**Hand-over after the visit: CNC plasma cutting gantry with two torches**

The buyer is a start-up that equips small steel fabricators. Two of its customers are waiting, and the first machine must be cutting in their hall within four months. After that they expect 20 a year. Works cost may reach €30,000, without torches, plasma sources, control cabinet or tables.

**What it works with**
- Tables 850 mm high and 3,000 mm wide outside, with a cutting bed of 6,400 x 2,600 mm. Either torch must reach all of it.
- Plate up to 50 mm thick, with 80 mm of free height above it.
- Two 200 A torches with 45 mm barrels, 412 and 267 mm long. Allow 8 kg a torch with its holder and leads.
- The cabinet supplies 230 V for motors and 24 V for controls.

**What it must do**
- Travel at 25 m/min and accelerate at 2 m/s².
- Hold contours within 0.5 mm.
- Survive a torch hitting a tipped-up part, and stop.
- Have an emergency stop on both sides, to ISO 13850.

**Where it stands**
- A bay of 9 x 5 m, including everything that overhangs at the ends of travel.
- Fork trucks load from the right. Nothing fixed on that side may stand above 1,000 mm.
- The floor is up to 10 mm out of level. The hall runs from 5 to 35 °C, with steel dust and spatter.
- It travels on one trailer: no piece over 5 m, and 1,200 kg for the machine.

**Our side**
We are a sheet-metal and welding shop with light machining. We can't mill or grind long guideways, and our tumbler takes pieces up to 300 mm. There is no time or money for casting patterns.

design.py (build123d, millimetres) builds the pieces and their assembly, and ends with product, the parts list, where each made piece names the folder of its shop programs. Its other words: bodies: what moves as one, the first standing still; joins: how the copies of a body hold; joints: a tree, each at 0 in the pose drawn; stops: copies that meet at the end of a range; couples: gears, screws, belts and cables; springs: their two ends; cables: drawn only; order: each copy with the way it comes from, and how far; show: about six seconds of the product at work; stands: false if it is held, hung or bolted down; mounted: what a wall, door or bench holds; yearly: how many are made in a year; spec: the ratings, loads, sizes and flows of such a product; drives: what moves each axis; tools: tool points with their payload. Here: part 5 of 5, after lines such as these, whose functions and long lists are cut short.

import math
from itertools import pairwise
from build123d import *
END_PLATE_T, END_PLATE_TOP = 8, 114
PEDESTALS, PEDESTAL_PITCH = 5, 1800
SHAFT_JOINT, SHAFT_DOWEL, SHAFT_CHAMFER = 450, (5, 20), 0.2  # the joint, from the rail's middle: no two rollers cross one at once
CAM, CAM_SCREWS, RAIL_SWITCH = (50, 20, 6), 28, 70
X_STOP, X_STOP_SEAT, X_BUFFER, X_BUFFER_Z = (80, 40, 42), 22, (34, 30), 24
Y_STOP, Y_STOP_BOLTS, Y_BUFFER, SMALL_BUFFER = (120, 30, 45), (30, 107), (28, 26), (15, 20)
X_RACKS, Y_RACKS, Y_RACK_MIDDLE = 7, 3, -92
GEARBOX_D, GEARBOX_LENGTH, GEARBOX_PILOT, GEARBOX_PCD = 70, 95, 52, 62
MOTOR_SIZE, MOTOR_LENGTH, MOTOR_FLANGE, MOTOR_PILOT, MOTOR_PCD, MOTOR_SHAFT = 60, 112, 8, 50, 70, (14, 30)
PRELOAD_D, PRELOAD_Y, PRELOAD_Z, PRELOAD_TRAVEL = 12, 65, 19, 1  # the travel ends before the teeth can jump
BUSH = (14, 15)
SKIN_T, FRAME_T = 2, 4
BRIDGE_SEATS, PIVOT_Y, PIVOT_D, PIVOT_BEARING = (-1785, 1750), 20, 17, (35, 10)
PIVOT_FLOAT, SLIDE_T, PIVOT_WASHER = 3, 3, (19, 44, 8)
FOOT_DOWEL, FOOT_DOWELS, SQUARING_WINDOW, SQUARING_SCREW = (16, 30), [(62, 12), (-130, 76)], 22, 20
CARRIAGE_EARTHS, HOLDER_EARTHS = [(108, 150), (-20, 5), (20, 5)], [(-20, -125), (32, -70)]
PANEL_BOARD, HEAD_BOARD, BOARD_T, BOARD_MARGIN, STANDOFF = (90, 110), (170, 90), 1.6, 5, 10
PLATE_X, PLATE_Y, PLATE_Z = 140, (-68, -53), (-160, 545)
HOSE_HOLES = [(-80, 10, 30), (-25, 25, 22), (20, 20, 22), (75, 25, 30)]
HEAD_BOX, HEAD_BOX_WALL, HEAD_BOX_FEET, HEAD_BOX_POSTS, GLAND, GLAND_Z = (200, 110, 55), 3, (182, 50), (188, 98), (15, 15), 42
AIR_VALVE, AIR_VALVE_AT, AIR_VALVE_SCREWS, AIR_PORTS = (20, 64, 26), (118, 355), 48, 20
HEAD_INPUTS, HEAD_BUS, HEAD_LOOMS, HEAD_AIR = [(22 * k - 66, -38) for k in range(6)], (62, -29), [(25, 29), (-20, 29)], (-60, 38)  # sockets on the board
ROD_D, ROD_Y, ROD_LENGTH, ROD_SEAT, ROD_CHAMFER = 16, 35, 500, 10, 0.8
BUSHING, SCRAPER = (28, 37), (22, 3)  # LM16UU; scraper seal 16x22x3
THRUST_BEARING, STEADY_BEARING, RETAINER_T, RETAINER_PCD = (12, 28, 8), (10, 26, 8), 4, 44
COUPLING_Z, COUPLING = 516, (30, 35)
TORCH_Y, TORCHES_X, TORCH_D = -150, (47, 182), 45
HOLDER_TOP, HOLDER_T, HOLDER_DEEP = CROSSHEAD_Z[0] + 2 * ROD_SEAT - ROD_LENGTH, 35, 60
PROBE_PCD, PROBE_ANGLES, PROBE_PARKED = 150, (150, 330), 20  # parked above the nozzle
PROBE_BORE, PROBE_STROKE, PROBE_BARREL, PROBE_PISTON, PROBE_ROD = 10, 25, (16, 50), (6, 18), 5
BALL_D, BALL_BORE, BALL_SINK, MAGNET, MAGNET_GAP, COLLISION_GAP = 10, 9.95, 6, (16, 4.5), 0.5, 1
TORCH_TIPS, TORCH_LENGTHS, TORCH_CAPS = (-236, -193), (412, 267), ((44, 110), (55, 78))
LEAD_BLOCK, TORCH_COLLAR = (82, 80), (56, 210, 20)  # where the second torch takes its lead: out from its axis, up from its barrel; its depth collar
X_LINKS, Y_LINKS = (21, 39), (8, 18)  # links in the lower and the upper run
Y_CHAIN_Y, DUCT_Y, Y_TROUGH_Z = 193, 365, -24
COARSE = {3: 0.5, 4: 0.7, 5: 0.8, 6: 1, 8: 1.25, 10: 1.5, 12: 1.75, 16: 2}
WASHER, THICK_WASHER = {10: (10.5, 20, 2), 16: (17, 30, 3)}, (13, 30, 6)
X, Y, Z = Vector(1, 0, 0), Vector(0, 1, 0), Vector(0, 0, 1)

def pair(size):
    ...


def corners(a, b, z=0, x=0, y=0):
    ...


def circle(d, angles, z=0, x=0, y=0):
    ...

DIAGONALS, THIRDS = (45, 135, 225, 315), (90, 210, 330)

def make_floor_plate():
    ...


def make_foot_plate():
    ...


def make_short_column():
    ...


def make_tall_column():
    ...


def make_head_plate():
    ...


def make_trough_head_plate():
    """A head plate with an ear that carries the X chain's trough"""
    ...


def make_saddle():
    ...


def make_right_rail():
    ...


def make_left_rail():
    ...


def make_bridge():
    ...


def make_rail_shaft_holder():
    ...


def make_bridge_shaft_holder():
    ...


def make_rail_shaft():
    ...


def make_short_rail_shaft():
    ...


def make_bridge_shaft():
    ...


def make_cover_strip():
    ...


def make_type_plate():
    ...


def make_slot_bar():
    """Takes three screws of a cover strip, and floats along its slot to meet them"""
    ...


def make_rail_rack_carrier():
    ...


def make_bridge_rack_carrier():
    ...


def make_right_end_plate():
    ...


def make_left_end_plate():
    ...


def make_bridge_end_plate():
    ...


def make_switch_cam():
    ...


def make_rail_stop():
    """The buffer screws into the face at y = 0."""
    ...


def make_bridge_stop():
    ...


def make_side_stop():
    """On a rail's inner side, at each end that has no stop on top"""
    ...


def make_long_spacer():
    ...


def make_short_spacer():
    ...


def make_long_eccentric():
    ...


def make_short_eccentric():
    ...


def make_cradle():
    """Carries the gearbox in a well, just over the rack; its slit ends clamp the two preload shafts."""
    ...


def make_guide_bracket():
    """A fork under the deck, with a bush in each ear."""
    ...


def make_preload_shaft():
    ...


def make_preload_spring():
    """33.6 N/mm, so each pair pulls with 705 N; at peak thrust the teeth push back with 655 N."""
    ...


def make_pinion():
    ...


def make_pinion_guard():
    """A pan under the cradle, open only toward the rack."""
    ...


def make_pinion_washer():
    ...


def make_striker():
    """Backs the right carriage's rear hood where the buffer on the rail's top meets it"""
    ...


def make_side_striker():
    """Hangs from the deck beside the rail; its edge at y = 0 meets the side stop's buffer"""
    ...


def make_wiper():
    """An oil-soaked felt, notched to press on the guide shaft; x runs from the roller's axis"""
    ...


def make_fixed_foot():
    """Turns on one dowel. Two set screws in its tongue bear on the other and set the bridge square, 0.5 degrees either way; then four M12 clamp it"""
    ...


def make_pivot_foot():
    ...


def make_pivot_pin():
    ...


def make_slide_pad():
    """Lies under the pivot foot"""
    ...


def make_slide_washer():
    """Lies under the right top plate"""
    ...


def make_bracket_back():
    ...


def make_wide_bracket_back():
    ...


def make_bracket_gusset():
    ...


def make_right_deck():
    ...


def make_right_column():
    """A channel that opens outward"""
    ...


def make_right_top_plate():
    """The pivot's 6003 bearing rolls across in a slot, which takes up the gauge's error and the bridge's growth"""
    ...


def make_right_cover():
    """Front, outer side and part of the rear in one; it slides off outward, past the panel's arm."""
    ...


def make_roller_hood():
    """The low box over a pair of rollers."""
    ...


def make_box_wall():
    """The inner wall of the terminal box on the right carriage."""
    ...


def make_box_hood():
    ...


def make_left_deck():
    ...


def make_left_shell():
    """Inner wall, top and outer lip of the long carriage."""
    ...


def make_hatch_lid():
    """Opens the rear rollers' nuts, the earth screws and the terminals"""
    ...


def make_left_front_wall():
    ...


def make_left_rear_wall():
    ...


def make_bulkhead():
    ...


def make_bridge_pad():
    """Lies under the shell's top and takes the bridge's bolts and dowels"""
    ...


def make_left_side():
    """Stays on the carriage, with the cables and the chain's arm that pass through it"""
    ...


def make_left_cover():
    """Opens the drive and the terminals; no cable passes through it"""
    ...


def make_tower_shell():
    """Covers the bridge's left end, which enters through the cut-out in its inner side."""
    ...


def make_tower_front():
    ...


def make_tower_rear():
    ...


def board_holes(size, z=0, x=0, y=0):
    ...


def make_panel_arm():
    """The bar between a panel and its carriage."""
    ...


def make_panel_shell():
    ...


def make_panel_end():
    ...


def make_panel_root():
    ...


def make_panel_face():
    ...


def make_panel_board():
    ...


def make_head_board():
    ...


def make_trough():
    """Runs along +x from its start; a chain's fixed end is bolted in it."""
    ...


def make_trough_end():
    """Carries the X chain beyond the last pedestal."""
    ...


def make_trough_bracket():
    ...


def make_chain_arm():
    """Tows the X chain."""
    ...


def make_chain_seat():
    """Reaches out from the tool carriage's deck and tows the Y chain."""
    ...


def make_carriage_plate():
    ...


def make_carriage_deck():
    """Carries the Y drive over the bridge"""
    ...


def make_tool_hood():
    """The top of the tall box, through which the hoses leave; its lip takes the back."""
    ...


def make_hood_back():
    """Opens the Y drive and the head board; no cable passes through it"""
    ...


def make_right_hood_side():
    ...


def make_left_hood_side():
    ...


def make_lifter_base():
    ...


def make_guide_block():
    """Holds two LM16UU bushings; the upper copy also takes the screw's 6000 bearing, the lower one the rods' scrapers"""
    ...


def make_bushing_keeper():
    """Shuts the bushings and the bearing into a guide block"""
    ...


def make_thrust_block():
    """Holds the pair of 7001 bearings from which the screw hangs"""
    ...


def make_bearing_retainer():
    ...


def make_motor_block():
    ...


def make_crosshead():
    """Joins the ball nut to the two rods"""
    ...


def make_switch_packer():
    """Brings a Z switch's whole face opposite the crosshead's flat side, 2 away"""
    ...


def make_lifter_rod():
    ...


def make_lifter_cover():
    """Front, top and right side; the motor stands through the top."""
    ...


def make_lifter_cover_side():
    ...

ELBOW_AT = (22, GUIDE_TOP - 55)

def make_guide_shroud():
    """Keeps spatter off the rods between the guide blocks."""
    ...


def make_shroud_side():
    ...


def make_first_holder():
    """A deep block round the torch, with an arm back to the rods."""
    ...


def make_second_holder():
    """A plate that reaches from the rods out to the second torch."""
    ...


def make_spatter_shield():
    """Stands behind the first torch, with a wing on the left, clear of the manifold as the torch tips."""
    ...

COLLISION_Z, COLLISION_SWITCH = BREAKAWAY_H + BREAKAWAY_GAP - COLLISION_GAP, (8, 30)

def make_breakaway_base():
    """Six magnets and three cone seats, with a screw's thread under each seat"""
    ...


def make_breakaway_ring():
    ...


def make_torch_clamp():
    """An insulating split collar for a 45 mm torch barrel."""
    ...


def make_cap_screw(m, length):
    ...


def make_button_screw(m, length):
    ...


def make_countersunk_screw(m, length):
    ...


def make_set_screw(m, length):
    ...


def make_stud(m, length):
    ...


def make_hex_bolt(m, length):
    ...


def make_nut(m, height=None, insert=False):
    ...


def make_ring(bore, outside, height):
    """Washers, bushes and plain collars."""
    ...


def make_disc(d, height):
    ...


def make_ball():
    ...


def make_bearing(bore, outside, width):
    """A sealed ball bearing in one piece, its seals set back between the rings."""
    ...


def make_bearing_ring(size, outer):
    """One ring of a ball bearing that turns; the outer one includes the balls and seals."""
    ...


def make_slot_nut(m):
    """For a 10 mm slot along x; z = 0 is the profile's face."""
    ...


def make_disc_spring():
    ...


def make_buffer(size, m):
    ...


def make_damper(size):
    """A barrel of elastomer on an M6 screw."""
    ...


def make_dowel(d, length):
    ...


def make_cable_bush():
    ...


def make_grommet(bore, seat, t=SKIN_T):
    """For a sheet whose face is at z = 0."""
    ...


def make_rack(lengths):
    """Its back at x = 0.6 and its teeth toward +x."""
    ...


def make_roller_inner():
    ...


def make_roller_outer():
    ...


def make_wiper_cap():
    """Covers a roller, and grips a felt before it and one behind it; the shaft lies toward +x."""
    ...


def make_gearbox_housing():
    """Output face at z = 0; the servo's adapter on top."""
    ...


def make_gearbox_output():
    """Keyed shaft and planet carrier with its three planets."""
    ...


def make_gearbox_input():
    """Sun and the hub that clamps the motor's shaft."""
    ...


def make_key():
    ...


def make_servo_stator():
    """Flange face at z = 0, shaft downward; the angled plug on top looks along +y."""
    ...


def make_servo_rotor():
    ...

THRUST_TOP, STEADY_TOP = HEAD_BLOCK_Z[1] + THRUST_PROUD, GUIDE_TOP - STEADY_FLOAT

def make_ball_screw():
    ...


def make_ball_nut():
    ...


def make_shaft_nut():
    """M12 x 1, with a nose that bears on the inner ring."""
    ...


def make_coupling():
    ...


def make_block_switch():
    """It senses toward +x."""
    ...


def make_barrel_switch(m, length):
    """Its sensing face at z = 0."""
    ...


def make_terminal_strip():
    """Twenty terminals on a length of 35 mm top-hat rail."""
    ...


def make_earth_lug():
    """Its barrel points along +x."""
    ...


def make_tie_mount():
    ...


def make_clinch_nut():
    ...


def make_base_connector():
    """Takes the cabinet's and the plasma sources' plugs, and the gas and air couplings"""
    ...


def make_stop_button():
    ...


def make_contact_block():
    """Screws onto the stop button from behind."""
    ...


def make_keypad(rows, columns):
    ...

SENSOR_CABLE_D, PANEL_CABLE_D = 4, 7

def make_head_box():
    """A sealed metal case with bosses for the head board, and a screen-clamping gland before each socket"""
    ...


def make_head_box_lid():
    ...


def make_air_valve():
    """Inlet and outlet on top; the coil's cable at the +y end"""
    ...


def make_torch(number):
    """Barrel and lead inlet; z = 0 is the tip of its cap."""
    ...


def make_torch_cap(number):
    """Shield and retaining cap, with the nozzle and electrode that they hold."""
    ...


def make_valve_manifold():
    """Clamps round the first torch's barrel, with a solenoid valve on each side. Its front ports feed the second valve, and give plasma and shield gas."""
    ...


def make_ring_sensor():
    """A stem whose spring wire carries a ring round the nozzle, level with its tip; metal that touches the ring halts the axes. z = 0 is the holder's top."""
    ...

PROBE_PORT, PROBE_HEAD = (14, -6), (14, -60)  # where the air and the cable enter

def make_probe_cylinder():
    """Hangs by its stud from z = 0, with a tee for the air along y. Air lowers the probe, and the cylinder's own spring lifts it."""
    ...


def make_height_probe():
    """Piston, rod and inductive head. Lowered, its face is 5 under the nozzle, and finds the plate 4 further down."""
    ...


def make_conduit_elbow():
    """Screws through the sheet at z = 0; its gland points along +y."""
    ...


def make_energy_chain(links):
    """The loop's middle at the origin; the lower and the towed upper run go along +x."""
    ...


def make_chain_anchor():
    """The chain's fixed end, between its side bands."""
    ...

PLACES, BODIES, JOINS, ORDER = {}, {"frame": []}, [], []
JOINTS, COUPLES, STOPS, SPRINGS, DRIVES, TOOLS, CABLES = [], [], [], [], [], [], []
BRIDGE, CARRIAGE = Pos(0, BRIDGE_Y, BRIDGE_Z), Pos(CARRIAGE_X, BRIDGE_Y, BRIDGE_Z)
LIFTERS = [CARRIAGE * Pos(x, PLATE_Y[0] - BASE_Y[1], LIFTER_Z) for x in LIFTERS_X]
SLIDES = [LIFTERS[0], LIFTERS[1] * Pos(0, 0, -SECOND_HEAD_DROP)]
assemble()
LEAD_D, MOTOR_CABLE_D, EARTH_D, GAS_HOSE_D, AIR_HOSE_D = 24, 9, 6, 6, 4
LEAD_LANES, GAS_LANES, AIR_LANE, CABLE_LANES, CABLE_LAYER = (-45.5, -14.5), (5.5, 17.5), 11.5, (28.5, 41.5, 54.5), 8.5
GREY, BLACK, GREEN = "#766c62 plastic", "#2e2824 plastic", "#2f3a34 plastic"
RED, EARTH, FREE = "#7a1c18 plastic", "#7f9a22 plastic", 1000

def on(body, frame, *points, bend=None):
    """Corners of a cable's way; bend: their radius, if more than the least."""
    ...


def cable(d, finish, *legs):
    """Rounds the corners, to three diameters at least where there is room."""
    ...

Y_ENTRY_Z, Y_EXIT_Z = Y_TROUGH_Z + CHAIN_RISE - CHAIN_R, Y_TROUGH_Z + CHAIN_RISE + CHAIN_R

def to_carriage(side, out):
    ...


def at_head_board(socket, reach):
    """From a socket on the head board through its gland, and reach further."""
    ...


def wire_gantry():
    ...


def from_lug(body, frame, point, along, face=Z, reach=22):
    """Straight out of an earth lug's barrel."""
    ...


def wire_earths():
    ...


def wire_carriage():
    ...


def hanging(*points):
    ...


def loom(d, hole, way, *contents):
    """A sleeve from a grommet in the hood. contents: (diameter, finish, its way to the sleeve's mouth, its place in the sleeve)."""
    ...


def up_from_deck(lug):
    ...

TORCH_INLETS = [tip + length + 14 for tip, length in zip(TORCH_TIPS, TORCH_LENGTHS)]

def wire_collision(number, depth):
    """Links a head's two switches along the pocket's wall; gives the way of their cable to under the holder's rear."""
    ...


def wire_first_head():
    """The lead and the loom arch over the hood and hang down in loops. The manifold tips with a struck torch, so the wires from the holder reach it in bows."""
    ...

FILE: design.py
def wire_second_head():
    """The lead bows out forward, with slack for the whole stroke."""
    inside, second = (lambda *points: on("carriage", CARRIAGE, *points)), (lambda *points, bend=FREE: on("lift 2", SLIDES[1], *points, bend=bend))
    (sleeve, lead), x, y, inlet = (p[:2] for p in HOSE_HOLES[2:]), TORCHES_X[1], TORCH_Y, TORCH_INLETS[1]
    block_x, block_z = x + LEAD_BLOCK[0], inlet - 14 + LEAD_BLOCK[1]
    cable(LEAD_D, GREY, to_carriage(LEAD_LANES[1], 0), inside((lead[0], Y_CHAIN_Y + LEAD_LANES[1], Y_EXIT_Z), (*lead, 470)),
          hanging((*lead, 606), (85, -150, 600), (200, -380, 450), (385, -520, 260), (370, -410, 70)), second((block_x, y, block_z + 60), (block_x, y, block_z)))
    for dy in (-10, 10):
        cable(6, RED, second((block_x - 16, y + 1.5 * dy, block_z), (block_x - 20, y + 1.5 * dy, block_z + 40 + dy), (x + 22, y + dy, block_z + 40 + dy), (x + 12, y + dy, block_z - 25), (x - 5, y + dy, inlet + 20), (x - 5, y + dy, inlet)))
    (valve_x, valve_z), face = AIR_VALVE_AT, PLATE_Y[1] + AIR_VALVE[2] + 10
    air_in, air_out = (inside((valve_x, face, valve_z + dz), (valve_x, face + 22, valve_z + dz)) for dz in pair(AIR_PORTS))
    cable(AIR_HOSE_D, BLACK, to_carriage(AIR_LANE, CABLE_LAYER), inside((100, Y_CHAIN_Y + AIR_LANE, Y_EXIT_Z - CABLE_LAYER)), air_in[::-1])
    elbow_x, elbow_y, elbow_z = ELBOW_AT[0], -80, ELBOW_AT[1]
    loom(16, sleeve, hanging((*sleeve, 600), (45, -120, 590), (125, -215, 470), (250, -235, 210), (265, -232, 40), (107, -219, 45)) + on("carriage", LIFTERS[1], (elbow_x, elbow_y, elbow_z + 65)),
         (PANEL_CABLE_D, GREY, at_head_board(HEAD_LOOMS[1], 15), (-1, -3.5)), (EARTH_D, EARTH, up_from_deck(CARRIAGE_EARTHS[2]), (-1, 4)),
         (AIR_HOSE_D, BLACK, air_out + inside((95, 25, 390), (45, 25, 410)), (5, 0)))
    near, far = (Vector(p) for p in circle(PROBE_PCD, PROBE_ANGLES, HOLDER_TOP - HOLDER_T, x, y))
    port = lambda probe, side, reach: [probe + Vector(0, side * (PROBE_PORT[0] + u), PROBE_PORT[1]) for u in (0, reach)]
    head = lambda probe, way: [probe + way * (PROBE_HEAD[0] + u) + Z * PROBE_HEAD[1] for u in (0, 18)]
    under, behind = near.Z + PROBE_PORT[1], [(x + 66, y + 28), (x + 20, y + 76)]
    cable(AIR_HOSE_D, BLACK, second(*port(far, 1, 15), *((u, v, under) for u, v in behind), *port(near, 1, 25)[::-1], bend=None))
    ends = [second(*port(near, -1, 16), bend=None),
            on("probe 1", SLIDES[1], *head(near, -X)),
            wire_collision(1, HOLDER_T) + second((x - 70, y + 70, under - 8), bend=None),
            on("probe 2", SLIDES[1], *head(far, Y)) + second(*((u, v, under - 8) for u, v in behind), (x - 80, y + 80, under - 8), bend=None)]
    down = lambda dx, dy: on("carriage", LIFTERS[1], (elbow_x + dx, elbow_y + dy, elbow_z - 11), (elbow_x + dx, elbow_y + dy, 60), (elbow_x + dx + 70, dy - 270, 40), bend=FREE)
    for dx, end in zip((7.5, 2.5, -2.5, -7.5), ends):
        cable(SENSOR_CABLE_D, BLACK, down(dx, -4), second((elbow_x + dx + 50, -274, under - 8)), second((elbow_x + dx + 45, y + 25 - 2 * dx, under - 8), bend=None), end[::-1])
    cable(EARTH_D, EARTH, down(0, 5)[:2], on("carriage", LIFTERS[1], (elbow_x + 55, -245, 30), bend=FREE), second((elbow_x + 45, -240, HOLDER_TOP + 5)), from_lug("lift 2", SLIDES[1], (*HOLDER_EARTHS[1], HOLDER_TOP), -Y)[::-1])


wire_gantry()
wire_earths()
wire_carriage()
wire_first_head()
wire_second_head()


# ================================================================ the product
# Cut edges of sheet and plate are broken 0.2 to 0.5 before any coat: tumbled, chamfered, or brushed on the flat blank.
STEEL, SHEET, FREE_CUTTING, SHAFTING = "mild steel S235", "steel DC01", "free-cutting steel 11SMnPb30", "hardened shaft steel"
ALUMINIUM, EXTRUSION = "aluminium 6061-T6", "aluminium 6063-T6"
YELLOW, BLUE, DARK, CHAIN = "#f5c800 paint", "#1436b0 paint", "#4a4542 paint", "#3b3633 plastic"
SILVER, ZINC, BLACKENED, RUBBER = "aluminium", "zinc steel", "blackened steel", "black rubber"
ROLLER = "grooved track roller LFR5301-10 with double-row ball bearing"
GEARBOX = "planetary gearbox, size 70, 10:1, with input clamp hub"
SERVO = "AC servo motor 230 V 400 W, 1.27 N m, with absolute encoder"
BRAKE_SERVO = "AC servo motor 230 V 200 W, 0.64 N m, with absolute encoder and 24 V brake"
BALL_SCREW = "ball screw SFU1605 with nut and machined ends"
PROBE = "inductive initial height probe, 24 V, on a spring-return air cylinder 10 x 25"
HEAD_CASE = "die-cast enclosure 200x110x58, IP65, with lid, seal and EMC cable glands"
STANDARDS = {"Cap screw": "ISO4762", "Button screw": "ISO7380", "Countersunk screw": "ISO10642", "Set screw": "ISO4026", "Hex bolt": "ISO4017", "Stud": "ROD",
             "Nut": "ISO4032", "Thin nut": "ISO4035", "Lock nut": "ISO7040", "Washer": "ISO7089", "Dowel": "ISO2338"}


def thread(d, start, end, pitch=None, male=False):
    return {"male": male, "d": d, "pitch": pitch or COARSE[d], "from": list(start), "to": list(end)}


def cap_thread(number, male):
    top = TORCH_CAPS[number][1]
    return thread(36, (0, 0, top), (0, 0, top - 20), 1.5, male)


GEARBOX_THREADS = [thread(5, p, Vector(p) + Z * 10) for p in circle(GEARBOX_PCD, DIAGONALS)] + [thread(5, p, Vector(p) - Z * 13) for p in circle(MOTOR_PCD, DIAGONALS, GEARBOX_LENGTH)]
HEAD_BOX_THREADS = [thread(4, p, Vector(p) - Z * 12) for p in corners(*HEAD_BOX_POSTS, HEAD_BOX[2])] + [thread(3, p, Vector(p) - Z * 7) for p in board_holes(HEAD_BOARD, STANDOFF)]


def made(material, finish, *names, **words):
    return {name: {"folder": name.lower().replace(" ", "_"), "material": material, "finish": finish, **words} for name in names}


def bought(name, finish=None, material=None, grams=None, **words):
    return {"bought": name, **({"finish": finish, "material": material, "grams": grams} if finish else {}), **words}


def fasteners():
    sizes = [name.rpartition(" ") for name in PLACES]
    return {f"{kind} {size}": bought(f"{STANDARDS[kind]} {size}") for kind, _, size in sizes if kind in STANDARDS}


def copies(name, piece):
    return [place * piece for place in PLACES[name]]


if __name__ == "__main__":
    assembly = Compound(children=[
        *copies("Floor plate", make_floor_plate()),  # Floor plate
        *copies("Foot plate", make_foot_plate()),  # Foot plate
        *copies("Short column", make_short_column()),  # Short column
        *copies("Tall column", make_tall_column()),  # Tall column
        *copies("Head plate", make_head_plate()),  # Head plate
        *copies("Trough head plate", make_trough_head_plate()),  # Trough head plate
        *copies("Saddle", make_saddle()),  # Saddle
        *copies("Right rail", make_right_rail()),  # Right rail
        *copies("Left rail", make_left_rail()),  # Left rail
        *copies("Bridge", make_bridge()),  # Bridge
        *copies("Rail shaft holder", make_rail_shaft_holder()),  # Rail shaft holder
        *copies("Bridge shaft holder", make_bridge_shaft_holder()),  # Bridge shaft holder
        *copies("Rail shaft", make_rail_shaft()),  # Rail shaft
        *copies("Short rail shaft", make_short_rail_shaft()),  # Short rail shaft
        *copies("Bridge shaft", make_bridge_shaft()),  # Bridge shaft
        *copies("Lifter rod", make_lifter_rod()),  # Lifter rod
        *copies("Cover strip", make_cover_strip()),  # Cover strip
        *copies("Type plate", make_type_plate()),  # Type plate
        *copies("Slot bar", make_slot_bar()),  # Slot bar
        *copies("Rail rack carrier", make_rail_rack_carrier()),  # Rail rack carrier
        *copies("Bridge rack carrier", make_bridge_rack_carrier()),  # Bridge rack carrier
        *copies("Right end plate", make_right_end_plate()),  # Right end plate
        *copies("Left end plate", make_left_end_plate()),  # Left end plate
        *copies("Bridge end plate", make_bridge_end_plate()),  # Bridge end plate
        *copies("Switch cam", make_switch_cam()),  # Switch cam
        *copies("Rail stop", make_rail_stop()),  # Rail stop
        *copies("Side stop", make_side_stop()),  # Side stop
        *copies("Bridge stop", make_bridge_stop()),  # Bridge stop
        *copies("Striker", make_striker()),  # Striker
        *copies("Side striker", make_side_striker()),  # Side striker
        *copies("Long spacer", make_long_spacer()),  # Long spacer
        *copies("Short spacer", make_short_spacer()),  # Short spacer
        *copies("Long eccentric", make_long_eccentric()),  # Long eccentric
        *copies("Short eccentric", make_short_eccentric()),  # Short eccentric
        *copies("Pinion washer", make_pinion_washer()),  # Pinion washer
        *copies("Cradle", make_cradle()),  # Cradle
        *copies("Guide bracket", make_guide_bracket()),  # Guide bracket
        *copies("Preload shaft", make_preload_shaft()),  # Preload shaft
        *copies("Preload spring", make_preload_spring()),  # Preload spring
        *copies("Pinion", make_pinion()),  # Pinion
        *copies("Wiper", make_wiper()),  # Wiper
        *copies("Fixed foot", make_fixed_foot()),  # Fixed foot
        *copies("Pivot foot", make_pivot_foot()),  # Pivot foot
        *copies("Bracket back", make_bracket_back()),  # Bracket back
        *copies("Wide bracket back", make_wide_bracket_back()),  # Wide bracket back
        *copies("Bracket gusset", make_bracket_gusset()),  # Bracket gusset
        *copies("Pivot pin", make_pivot_pin()),  # Pivot pin
        *copies("Slide pad", make_slide_pad()),  # Slide pad
        *copies("Slide washer", make_slide_washer()),  # Slide washer
        *copies("Right deck", make_right_deck()),  # Right deck
        *copies("Right column", make_right_column()),  # Right column
        *copies("Right top plate", make_right_top_plate()),  # Right top plate
        *copies("Left deck", make_left_deck()),  # Left deck
        *copies("Left shell", make_left_shell()),  # Left shell
        *copies("Left front wall", make_left_front_wall()),  # Left front wall
        *copies("Left rear wall", make_left_rear_wall()),  # Left rear wall
        *copies("Bulkhead", make_bulkhead()),  # Bulkhead
        *copies("Bridge pad", make_bridge_pad()),  # Bridge pad
        *copies("Right cover", make_right_cover()),  # Right cover
        *copies("Roller hood", make_roller_hood()),  # Roller hood
        *copies("Box hood", make_box_hood()),  # Box hood
        *copies("Left side", make_left_side()),  # Left side
        *copies("Left cover", make_left_cover()),  # Left cover
        *copies("Hatch lid", make_hatch_lid()),  # Hatch lid
        *copies("Tower shell", make_tower_shell()),  # Tower shell
        *copies("Tower front", make_tower_front()),  # Tower front
        *copies("Tower rear", make_tower_rear()),  # Tower rear
        *copies("Panel shell", make_panel_shell()),  # Panel shell
        *copies("Tool hood", make_tool_hood()),  # Tool hood
        *copies("Hood back", make_hood_back()),  # Hood back
        *copies("Right hood side", make_right_hood_side()),  # Right hood side
        *copies("Left hood side", make_left_hood_side()),  # Left hood side
        *copies("Lifter cover", make_lifter_cover()),  # Lifter cover
        *copies("Lifter cover side", make_lifter_cover_side()),  # Lifter cover side
        *copies("Box wall", make_box_wall()),  # Box wall
        *copies("Panel end", make_panel_end()),  # Panel end
        *copies("Panel root", make_panel_root()),  # Panel root
        *copies("Spatter shield", make_spatter_shield()),  # Spatter shield
        *copies("Panel arm", make_panel_arm()),  # Panel arm
        *copies("Panel face", make_panel_face()),  # Panel face
        *copies("Panel board", make_panel_board()),  # Panel board
        *copies("Head board", make_head_board()),  # Head board
        *copies("Trough", make_trough()),  # Trough
        *copies("Trough end", make_trough_end()),  # Trough end
        *copies("Trough bracket", make_trough_bracket()),  # Trough bracket
        *copies("Chain arm", make_chain_arm()),  # Chain arm
        *copies("Chain seat", make_chain_seat()),  # Chain seat
        *copies("Pinion guard", make_pinion_guard()),  # Pinion guard
        *copies("Carriage plate", make_carriage_plate()),  # Carriage plate
        *copies("First holder", make_first_holder()),  # First holder
        *copies("Second holder", make_second_holder()),  # Second holder
        *copies("Carriage deck", make_carriage_deck()),  # Carriage deck
        *copies("Thrust block", make_thrust_block()),  # Thrust block
        *copies("Motor block", make_motor_block()),  # Motor block
        *copies("Crosshead", make_crosshead()),  # Crosshead
        *copies("Switch packer", make_switch_packer()),  # Switch packer
        *copies("Breakaway base", make_breakaway_base()),  # Breakaway base
        *copies("Lifter base", make_lifter_base()),  # Lifter base
        *copies("Guide block", make_guide_block()),  # Guide block
        *copies("Bearing retainer", make_bearing_retainer()),  # Bearing retainer
        *copies("Bushing keeper", make_bushing_keeper()),  # Bushing keeper
        *copies("Guide shroud", make_guide_shroud()),  # Guide shroud
        *copies("Shroud side", make_shroud_side()),  # Shroud side
        *copies("Breakaway ring", make_breakaway_ring()),  # Breakaway ring
        *copies("Torch clamp", make_torch_clamp()),  # Torch clamp
        *copies("Rail rack", make_rack(X_RACKS)),  # Rail rack
        *copies("Bridge rack", make_rack(Y_RACKS)),  # Bridge rack
        *copies("Roller hub", make_roller_inner()),  # Roller hub
        *copies("Roller tyre", make_roller_outer()),  # Roller tyre
        *copies("Wiper cap", make_wiper_cap()),  # Wiper cap
        *copies("Gearbox housing", make_gearbox_housing()),  # Gearbox housing
        *copies("Gearbox output", make_gearbox_output()),  # Gearbox output
        *copies("Gearbox input", make_gearbox_input()),  # Gearbox input
        *copies("Key", make_key()),  # Key
        *copies("Servo stator", make_servo_stator()),  # Servo stator
        *copies("Servo rotor", make_servo_rotor()),  # Servo rotor
        *copies("Brake servo stator", make_servo_stator()),  # Brake servo stator
        *copies("Brake servo rotor", make_servo_rotor()),  # Brake servo rotor
        *copies("Plain bush", make_ring(PRELOAD_D, *BUSH)),  # Plain bush
        *copies("Pivot bearing", make_bearing(PIVOT_D, *PIVOT_BEARING)),  # Pivot bearing
        *copies("Disc spring", make_disc_spring()),  # Disc spring
        *copies("Ball screw", make_ball_screw()),  # Ball screw
        *copies("Ball nut", make_ball_nut()),  # Ball nut

        *copies("Shaft nut", make_shaft_nut()),  # Shaft nut
        *copies("Thrust bearing inner ring", make_bearing_ring(THRUST_BEARING, False)),  # Thrust bearing inner ring
        *copies("Thrust bearing outer ring", make_bearing_ring(THRUST_BEARING, True)),  # Thrust bearing outer ring
        *copies("Steady bearing inner ring", make_bearing_ring(STEADY_BEARING, False)),  # Steady bearing inner ring
        *copies("Steady bearing outer ring", make_bearing_ring(STEADY_BEARING, True)),  # Steady bearing outer ring
        *copies("Ball bushing", make_ring(ROD_D + 0.04, *BUSHING)),  # Ball bushing
        *copies("Rod scraper", make_ring(ROD_D, SCRAPER[0] + 0.06, SCRAPER[1])),  # Rod scraper
        *copies("Coupling", make_coupling()),  # Coupling
        *copies("Rail buffer", make_damper(X_BUFFER)),  # Rail buffer
        *copies("Bridge buffer", make_damper(Y_BUFFER)),  # Bridge buffer
        *copies("Small buffer", make_buffer(SMALL_BUFFER, 4)),  # Small buffer
        *copies("Rail switch", make_barrel_switch(12, RAIL_SWITCH)),  # Rail switch
        *copies("Collision switch", make_barrel_switch(*COLLISION_SWITCH)),  # Collision switch
        *copies("Block switch", make_block_switch()),  # Block switch
        *copies("Terminal strip", make_terminal_strip()),  # Terminal strip
        *copies("Base connector", make_base_connector()),  # Base connector
        *copies("Stop button", make_stop_button()),  # Stop button
        *copies("Contact block", make_contact_block()),  # Contact block
        *copies("Function keypad", make_keypad(4, 3)),  # Function keypad
        *copies("Number keypad", make_keypad(4, 4)),  # Number keypad
        *copies("First torch", make_torch(0)),  # First torch
        *copies("Second torch", make_torch(1)),  # Second torch
        *copies("First torch cap", make_torch_cap(0)),  # First torch cap
        *copies("Second torch cap", make_torch_cap(1)),  # Second torch cap
        *copies("Valve manifold", make_valve_manifold()),  # Valve manifold
        *copies("Ring sensor", make_ring_sensor()),  # Ring sensor
        *copies("Height probe", make_height_probe()),  # Height probe
        *copies("Probe cylinder", make_probe_cylinder()),  # Probe cylinder
        *copies("Air valve", make_air_valve()),  # Air valve
        *copies("Head box", make_head_box()),  # Head box
        *copies("Head box lid", make_head_box_lid()),  # Head box lid
        *copies("Conduit elbow", make_conduit_elbow()),  # Conduit elbow
        *copies("Magnet", make_disc(*MAGNET)),  # Magnet
        *copies("Seating ball", make_ball()),  # Seating ball
        *copies("X energy chain", make_energy_chain(X_LINKS)),  # X energy chain
        *copies("Y energy chain", make_energy_chain(Y_LINKS)),  # Y energy chain
        *copies("Chain anchor", make_chain_anchor()),  # Chain anchor
        *copies("Wire grommet", make_grommet(5, 10)),  # Wire grommet
        *copies("Thick washer", make_ring(*THICK_WASHER)),  # Thick washer
        *copies("Cable bush", make_cable_bush()),  # Cable bush
        *copies("Box grommet", make_grommet(22, 30, FRAME_T)),  # Box grommet
        *copies("Large grommet", make_grommet(42, 50)),  # Large grommet
        *copies("Riser grommet", make_grommet(42, 50, FRAME_T)),  # Riser grommet
        *copies("Bridge grommet", make_grommet(22, 26, END_PLATE_T)),  # Bridge grommet
        *copies("Pivot washer", make_ring(*PIVOT_WASHER)),  # Pivot washer
        *copies("Clinch nut", make_clinch_nut()),  # Clinch nut
        *copies("Earth lug", make_earth_lug()),  # Earth lug
        *copies("Tie mount", make_tie_mount()),  # Tie mount
        *copies("Lead grommet", make_grommet(30, 36)),  # Lead grommet
        *copies("Hose grommet", make_grommet(22, 28)),  # Hose grommet
        *copies("Standoff", make_ring(3, 4.2, STANDOFF)),  # Standoff
        *copies("Slot nut M6", make_slot_nut(6)),  # Slot nut M6
        *copies("Slot nut M8", make_slot_nut(8)),  # Slot nut M8
        *copies("Button screw M3x6", make_button_screw(3, 6)),  # Button screw M3x6
        *copies("Button screw M4x5", make_button_screw(4, 5)),  # Button screw M4x5
        *copies("Button screw M4x6", make_button_screw(4, 6)),  # Button screw M4x6
        *copies("Button screw M4x8", make_button_screw(4, 8)),  # Button screw M4x8
        *copies("Button screw M5x10", make_button_screw(5, 10)),  # Button screw M5x10
        *copies("Button screw M5x12", make_button_screw(5, 12)),  # Button screw M5x12
        *copies("Button screw M5x16", make_button_screw(5, 16)),  # Button screw M5x16
        *copies("Button screw M6x16", make_button_screw(6, 16)),  # Button screw M6x16
        *copies("Cap screw M3x20", make_cap_screw(3, 20)),  # Cap screw M3x20
        *copies("Cap screw M3x35", make_cap_screw(3, 35)),  # Cap screw M3x35
        *copies("Cap screw M4x12", make_cap_screw(4, 12)),  # Cap screw M4x12
        *copies("Cap screw M5x16", make_cap_screw(5, 16)),  # Cap screw M5x16
        *copies("Cap screw M5x20", make_cap_screw(5, 20)),  # Cap screw M5x20
        *copies("Cap screw M5x30", make_cap_screw(5, 30)),  # Cap screw M5x30
        *copies("Cap screw M5x40", make_cap_screw(5, 40)),  # Cap screw M5x40
        *copies("Cap screw M6x12", make_cap_screw(6, 12)),  # Cap screw M6x12
        *copies("Cap screw M6x16", make_cap_screw(6, 16)),  # Cap screw M6x16
        *copies("Cap screw M6x20", make_cap_screw(6, 20)),  # Cap screw M6x20
        *copies("Cap screw M6x25", make_cap_screw(6, 25)),  # Cap screw M6x25
        *copies("Cap screw M6x35", make_cap_screw(6, 35)),  # Cap screw M6x35
        *copies("Cap screw M8x20", make_cap_screw(8, 20)),  # Cap screw M8x20
        *copies("Cap screw M8x25", make_cap_screw(8, 25)),  # Cap screw M8x25
        *copies("Cap screw M8x30", make_cap_screw(8, 30)),  # Cap screw M8x30
        *copies("Cap screw M8x35", make_cap_screw(8, 35)),  # Cap screw M8x35
        *copies("Cap screw M8x50", make_cap_screw(8, 50)),  # Cap screw M8x50
        *copies("Cap screw M12x80", make_cap_screw(12, 80)),  # Cap screw M12x80
        *copies("Cap screw M12x110", make_cap_screw(12, 110)),  # Cap screw M12x110
        *copies("Countersunk screw M6x16", make_countersunk_screw(6, 16)),  # Countersunk screw M6x16
        *copies("Countersunk screw M6x25", make_countersunk_screw(6, 25)),  # Countersunk screw M6x25
        *copies("Countersunk screw M8x35", make_countersunk_screw(8, 35)),  # Countersunk screw M8x35
        *copies("Dowel 5x20", make_dowel(*SHAFT_DOWEL)),  # Dowel 5x20
        *copies("Dowel 16x30", make_dowel(*FOOT_DOWEL)),  # Dowel 16x30
        *copies("Hex bolt M8x40", make_hex_bolt(8, 40)),  # Hex bolt M8x40
        *copies("Hex bolt M12x30", make_hex_bolt(12, 30)),  # Hex bolt M12x30
        *copies("Hex bolt M12x40", make_hex_bolt(12, 40)),  # Hex bolt M12x40
        *copies("Lock nut M6", make_nut(6, insert=True)),  # Lock nut M6
        *copies("Lock nut M8", make_nut(8, insert=True)),  # Lock nut M8
        *copies("Lock nut M10", make_nut(10, insert=True)),  # Lock nut M10
        *copies("Lock nut M12", make_nut(12, insert=True)),  # Lock nut M12
        *copies("Lock nut M16", make_nut(16, insert=True)),  # Lock nut M16
        *copies("Nut M6", make_nut(6)),  # Nut M6
        *copies("Nut M12", make_nut(12)),  # Nut M12
        *copies("Nut M16", make_nut(16)),  # Nut M16
        *copies("Set screw M6x8", make_set_screw(6, 8)),  # Set screw M6x8
        *copies("Set screw M10x20", make_set_screw(10, SQUARING_SCREW)),  # Set screw M10x20
        *copies("Stud M12x110", make_stud(12, 110)),  # Stud M12x110
        *copies("Stud M16x80", make_stud(16, 80)),  # Stud M16x80
        *copies("Thin nut M12", make_nut(12, 6)),  # Thin nut M12
        *copies("Thin nut M12x1", make_nut(12, 6)),  # Thin nut M12x1
        *copies("Thin nut M16", make_nut(16, 8)),  # Thin nut M16
        *copies("Washer M10", make_ring(*WASHER[10])),  # Washer M10
        *copies("Washer M16", make_ring(*WASHER[16])),  # Washer M16
    ])

product = {
    "name": "CNC plasma cutting gantry",
    "yearly": 20,
    "pieces": {
        **made(STEEL, "#77736a paint", "Floor plate"),
        **made(STEEL, BLUE, "Foot plate", "Short column", "Tall column", "Head plate", "Trough head plate", "Saddle"),
        **made(EXTRUSION, SILVER, "Right rail", "Left rail", "Bridge", "Rail shaft holder", "Bridge shaft holder"),
        **made(SHAFTING, "steel", "Rail shaft", "Short rail shaft", "Bridge shaft", "Lifter rod"),
        **made(EXTRUSION, "#2f55cf paint", "Cover strip"),
        **made(STEEL, "steel", "Slot bar"),
        **made(EXTRUSION, DARK, "Rail rack carrier", "Bridge rack carrier"),
        **made(STEEL, "#85836f paint", "Right end plate", "Left end plate"),
        **made(STEEL, BLACKENED, "Bridge end plate", "Bearing retainer", "Bushing keeper", "Breakaway ring"),
        **made(STEEL, ZINC, "Switch cam", "Trough bracket", "Chain arm", "Chain seat"),
        **made(ALUMINIUM, SILVER, "Rail stop", "Side stop", "Bridge stop", "Cradle", "Guide bracket", "Carriage deck", "Thrust block", "Motor block", "Crosshead", "Switch packer"),
        **made(FREE_CUTTING, BLACKENED, "Long spacer", "Short spacer", "Long eccentric", "Short eccentric", "Pinion washer"),
        **made("alloy steel 42CrMo4", BLACKENED, "Preload shaft"),
        **made("spring steel", BLACKENED, "Preload spring"),
        **made("steel C45", BLACKENED, "Pinion"),
        **made("felt", "dark grey felt", "Wiper"),
        **made(STEEL, YELLOW, "Fixed foot", "Pivot foot", "Bracket back", "Wide bracket back", "Bracket gusset", "Pivot pin", "Right deck", "Right column", "Right top plate", "Left deck",
               "Left shell", "Left front wall", "Left rear wall", "Bulkhead", "Bridge pad", "Striker", "Side striker", "Box wall", "Panel end", "Panel root", "Spatter shield"),
        **made("PTFE", "white plastic", "Slide pad", "Slide washer"),
        **made(SHEET, YELLOW, "Right cover", "Roller hood", "Box hood", "Left side", "Left cover", "Hatch lid", "Tower shell", "Tower front", "Tower rear", "Panel shell", "Tool hood",
               "Hood back", "Right hood side", "Left hood side", "Lifter cover", "Lifter cover side"),
        **made(ALUMINIUM, YELLOW, "Panel arm", "Carriage plate", "First holder", "Second holder"),
        **made("aluminium 5052-H32", YELLOW, "Panel face"),  # the stop button's background, ISO 13850
        **made("aluminium 5052-H32", SILVER, "Type plate"),
        **made("FR4", "green plastic", "Panel board", "Head board"),
        **made("galvanised steel DX51D", ZINC, "Trough", "Trough end"),
        **made(SHEET, ZINC, "Pinion guard"),
        **made("case-hardening steel 16MnCr5", BLACKENED, "Breakaway base"),
        **made(ALUMINIUM, "black anodised aluminium", "Lifter base", "Guide block"),
        **made(SHEET, DARK, "Guide shroud", "Shroud side"),
        **made("phenolic laminate", "#4a3d38 plastic", "Torch clamp"),
        "Rail rack": bought("hardened spur rack module 2, 24 x 24, set of seven lengths of 1005.3", BLACKENED, "steel", 28000),
        "Bridge rack": bought("hardened spur rack module 2, 24 x 24, set of three lengths of 1005.3", BLACKENED, "steel", 12000),
        "Roller hub": bought(ROLLER, "steel", "steel", 45),
        "Roller tyre": bought(ROLLER, "steel", "steel", 95),
        "Wiper cap": bought("wiper cap for track roller LFR5301-10", "#2e2824 paint", "aluminium", 70),
        "Gearbox housing": bought(GEARBOX, "#3a3f45 paint", "steel", 950, threads=GEARBOX_THREADS),
        "Gearbox output": bought(GEARBOX, "steel", "steel", 480, threads=[thread(5, (0, 0, -36), (0, 0, -21))]),
        "Gearbox input": bought(GEARBOX, "steel", "steel", 120),
        "Key": bought("parallel key DIN 6885 B 5x5x22", "steel", "steel", 4),
        "Servo stator": bought(SERVO, "black paint", "aluminium", 950),
        "Servo rotor": bought(SERVO, "steel", "steel", 350),
        "Brake servo stator": bought(BRAKE_SERVO, "black paint", "aluminium", 1050),
        "Brake servo rotor": bought(BRAKE_SERVO, "steel", "steel", 280),
        "Plain bush": bought("wrapped PTFE-lined bush 12x14x15", "bronze", "bronze", 4),
        "Pivot bearing": bought("BEARING 6003"),
        "Disc spring": bought("disc spring DIN 2093 B31.5", BLACKENED, "spring steel", 5.6),
        "Ball screw": bought(BALL_SCREW, "steel", "steel", 480, threads=[thread(12, (0, 0, COUPLING_Z - 2), (0, 0, THRUST_TOP), 1, True)]),
        "Ball nut": bought(BALL_SCREW, "steel", "steel", 190),
        "Shaft nut": bought("bearing lock nut M12x1", BLACKENED, "steel", 20, threads=[thread(12, (0, 0, 0), (0, 0, 13), 1)]),
        "Thrust bearing inner ring": bought("angular contact ball bearing 7001, 12x28x8", "steel", "steel", 7),
        "Thrust bearing outer ring": bought("angular contact ball bearing 7001, 12x28x8", "steel", "steel", 16),
        "Steady bearing inner ring": bought("BEARING 6000"),
        "Steady bearing outer ring": bought("BEARING 6000"),
        "Ball bushing": bought("linear ball bushing LM16UU", "steel", "steel", 70),
        "Rod scraper": bought("scraper seal 16x22x3 for linear shafts, lip in a steel case", RUBBER, "rubber", 1.5),
        "Coupling": bought("bellows coupling 30x35 with clamp hubs, bores 10 and 14", SILVER, "aluminium", 50),
        "Rail buffer": bought("elastomer profile damper 34x30, 48 J, with M6 screw", RUBBER, "rubber", 24, threads=[thread(6, (0, 0, 0), (0, 0, -10), male=True)]),
        "Bridge buffer": bought("elastomer profile damper 28x26, 29 J, with M6 screw", RUBBER, "rubber", 16, threads=[thread(6, (0, 0, 0), (0, 0, -10), male=True)]),
        "Small buffer": bought("rubber buffer 15x20 with M4 stud", RUBBER, "rubber", 7, threads=[thread(4, (0, 0, 0), (0, 0, -10), male=True)]),
        "Rail switch": bought("inductive proximity switch M12, range 4 mm, 24 V PNP", "nickel", "brass", 35, threads=[thread(12, (0, 0, 0), (0, 0, -RAIL_SWITCH), 1, True)]),
        "Collision switch": bought("inductive proximity switch M8, range 1.5 mm, 24 V PNP", "nickel", "brass", 10, threads=[thread(8, (0, 0, 0), (0, 0, -30), 1, True)]),
        "Block switch": bought("inductive proximity switch, block 15x32x12, range 4 mm on all metals, 24 V PNP", "black plastic", "PBT", 12),
        "Terminal strip": bought("terminal strip, 20 x 4 mm2 on DIN rail", "grey plastic", "PA6", 260),
        "Base connector": bought("modular bulkhead connector with couplings for two torch leads, two gases and air", "grey paint", "aluminium", 900),
        "Stop button": bought("emergency stop mushroom head 22 mm", "red plastic", "PA6", 30, threads=[thread(22, (0, 0, -1), (0, 0, -16), 1.5, True)]),
        "Contact block": bought("stop switch block with two break contacts, 24 V 3 A", "black plastic", "PA6", 30, threads=[thread(22, (0, 0, 0), (0, 0, 15), 1.5)]),
        "Function keypad": bought("membrane keypad, 12 keys", "#c9cbd0 plastic", "PET", 40),
        "Number keypad": bought("membrane keypad, 16 keys", "#c2b5a0 plastic", "PET", 40),
        "First torch": bought("plasma machine torch 200 A, liquid-cooled, long barrel", "#8a8578 plastic", "brass", 1900, threads=[cap_thread(0, True)]),
        "Second torch": bought("plasma machine torch 200 A, liquid-cooled, short barrel", "#55504e plastic", "brass", 1300, threads=[cap_thread(1, True)]),
        "First torch cap": bought("torch retaining cap 44 with shield, nozzle and electrode", "#4b4b4b paint", "brass", 380, threads=[cap_thread(0, False)]),
        "Second torch cap": bought("torch retaining cap 55 with shield, nozzle and electrode", "#4b4b4b paint", "brass", 400, threads=[cap_thread(1, False)]),
        "Valve manifold": bought("clamp-on gas manifold with two solenoid valves, 24 V 8 W", "#45403e paint", "brass", 1100),
        "Ring sensor": bought("capacitive height sensor with ring electrode and touch output, 24 V", "#6c6660 paint", "stainless steel", 170),
        "Height probe": bought(PROBE, "#55504e paint", "stainless steel", 55),
        "Probe cylinder": bought(PROBE, "#55504e paint", "stainless steel", 60, threads=[thread(8, (0, 0, 0), (0, 0, 12), male=True)]),
        "Air valve": bought("3/2 solenoid air valve, 24 V 2 W, with 4 mm push-in fittings", "#45403e paint", "aluminium", 70),
        "Head box": bought(HEAD_CASE, "grey paint", "aluminium", 620, threads=HEAD_BOX_THREADS),
        "Head box lid": bought(HEAD_CASE, "grey paint", "aluminium", 180),
        "Conduit elbow": bought("bulkhead conduit elbow M12x1 with cable glands", "brass", "brass", 110, threads=[thread(12, (0, 0, 0), (0, 0, -9), 1, True)]),
        "Magnet": bought("neodymium flat pot magnet 16x4.5, 95 N", ZINC, "steel", 6.5),
        "Seating ball": bought("BALL 10"),
        "X energy chain": bought("self-supporting steel energy chain 140x50 R150, 68 links with separators and towing bracket", BLACKENED, "steel", 16500),
        "Y energy chain": bought("energy chain 140x50 R150, 34 links with separators and towing bracket", CHAIN, "PA6", 3200),
        "Chain anchor": bought("fixed end bracket for a 140x50 energy chain", ZINC, "steel", 340),
        "Wire grommet": bought("cable grommet for a 10 mm hole", RUBBER, "rubber", 1),
        "Thick washer": bought("heavy washer DIN 7349, 13x30x6", ZINC, "steel", 27),
        "Cable bush": bought("flanged nylon cable bush, a grommet for a 14 mm hole", "black plastic", "PA6", 5),
        "Box grommet": bought("cable grommet for a 30 mm hole", RUBBER, "rubber", 6),
        "Large grommet": bought("cable grommet for a 50 mm hole", RUBBER, "rubber", 12),
        "Riser grommet": bought("cable grommet for a 50 mm hole in 4 mm plate", RUBBER, "rubber", 14),
        "Bridge grommet": bought("cable grommet for a 26 mm hole in 8 mm plate", RUBBER, "rubber", 4),
        "Pivot washer": bought("heavy washer DIN 7349, 19x44x8", ZINC, "steel", 77),
        "Clinch nut": bought("CLINCH M4"),
        "Earth lug": bought("crimp ring terminal M6 for 10 mm2", "nickel", "copper", 5),
        "Lead grommet": bought("cable grommet for a 36 mm hole", RUBBER, "rubber", 7),
        "Hose grommet": bought("cable grommet for a 28 mm hole", RUBBER, "rubber", 5),
        "Tie mount": bought("screw-on cable tie mount for M5", "black plastic", "PA6", 1),
        "Standoff": bought("STANDOFF M3x10"),
        "Slot nut M6": bought("T-slot nut M6 for slot 10", ZINC, "steel", 17, threads=[thread(6, (0, 0, -1), (0, 0, -10))]),
        "Slot nut M8": bought("T-slot nut M8 for slot 10", ZINC, "steel", 17, threads=[thread(8, (0, 0, -1), (0, 0, -10))]),
        **fasteners(),
        "Countersunk screw M6x16": {**bought("ISO10642 M6x16"), "finish": ZINC},
    },
    "bodies": BODIES,
    "joins": JOINS,
    "joints": JOINTS,
    "stops": STOPS,
    "couples": COUPLES,
    "springs": SPRINGS,
    "drives": DRIVES,
    "tools": TOOLS,
    "cables": CABLES,
    "order": ORDER,
    "show": [
        {"move": {"X": -900, "Y": -900}, "seconds": 1.2},
        {"move": {"Z1": -150}, "seconds": 0.6},
        {"move": {"Y": 600}, "seconds": 1, "steady": True},
        {"move": {"X": 600}, "seconds": 1, "steady": True},
        {"move": {"Y": -900}, "seconds": 1, "steady": True},
        {"move": {"X": -900}, "seconds": 1, "steady": True},
        {"move": {"Z1": 0, "Z2": -160, "probe 1": -PROBE_STROKE, "probe 2": -PROBE_STROKE}, "seconds": 0.7},
        {"move": {"probe 1": 0, "probe 2": 0}, "seconds": 0.3},
        {"move": {"Y": -600}, "seconds": 0.6, "steady": True},
        {"move": {"X": 0, "Y": 0, "Z2": 0}, "seconds": 1.2},
    ],
    "stands": False,
    "mounted": [f"Floor plate-{k + 1}" for k in range(2 * PEDESTALS)],
    "spec": {
        "grams": 1030000,
        "volts": 230,  # of the servos; the boards and sensors take 24 V, the arcs 160 V
        "loads": [{"on": tool["on"], "newtons": 80, "way": [0, 0, -1], "at": tool["at"]} for tool in TOOLS],
    },
}
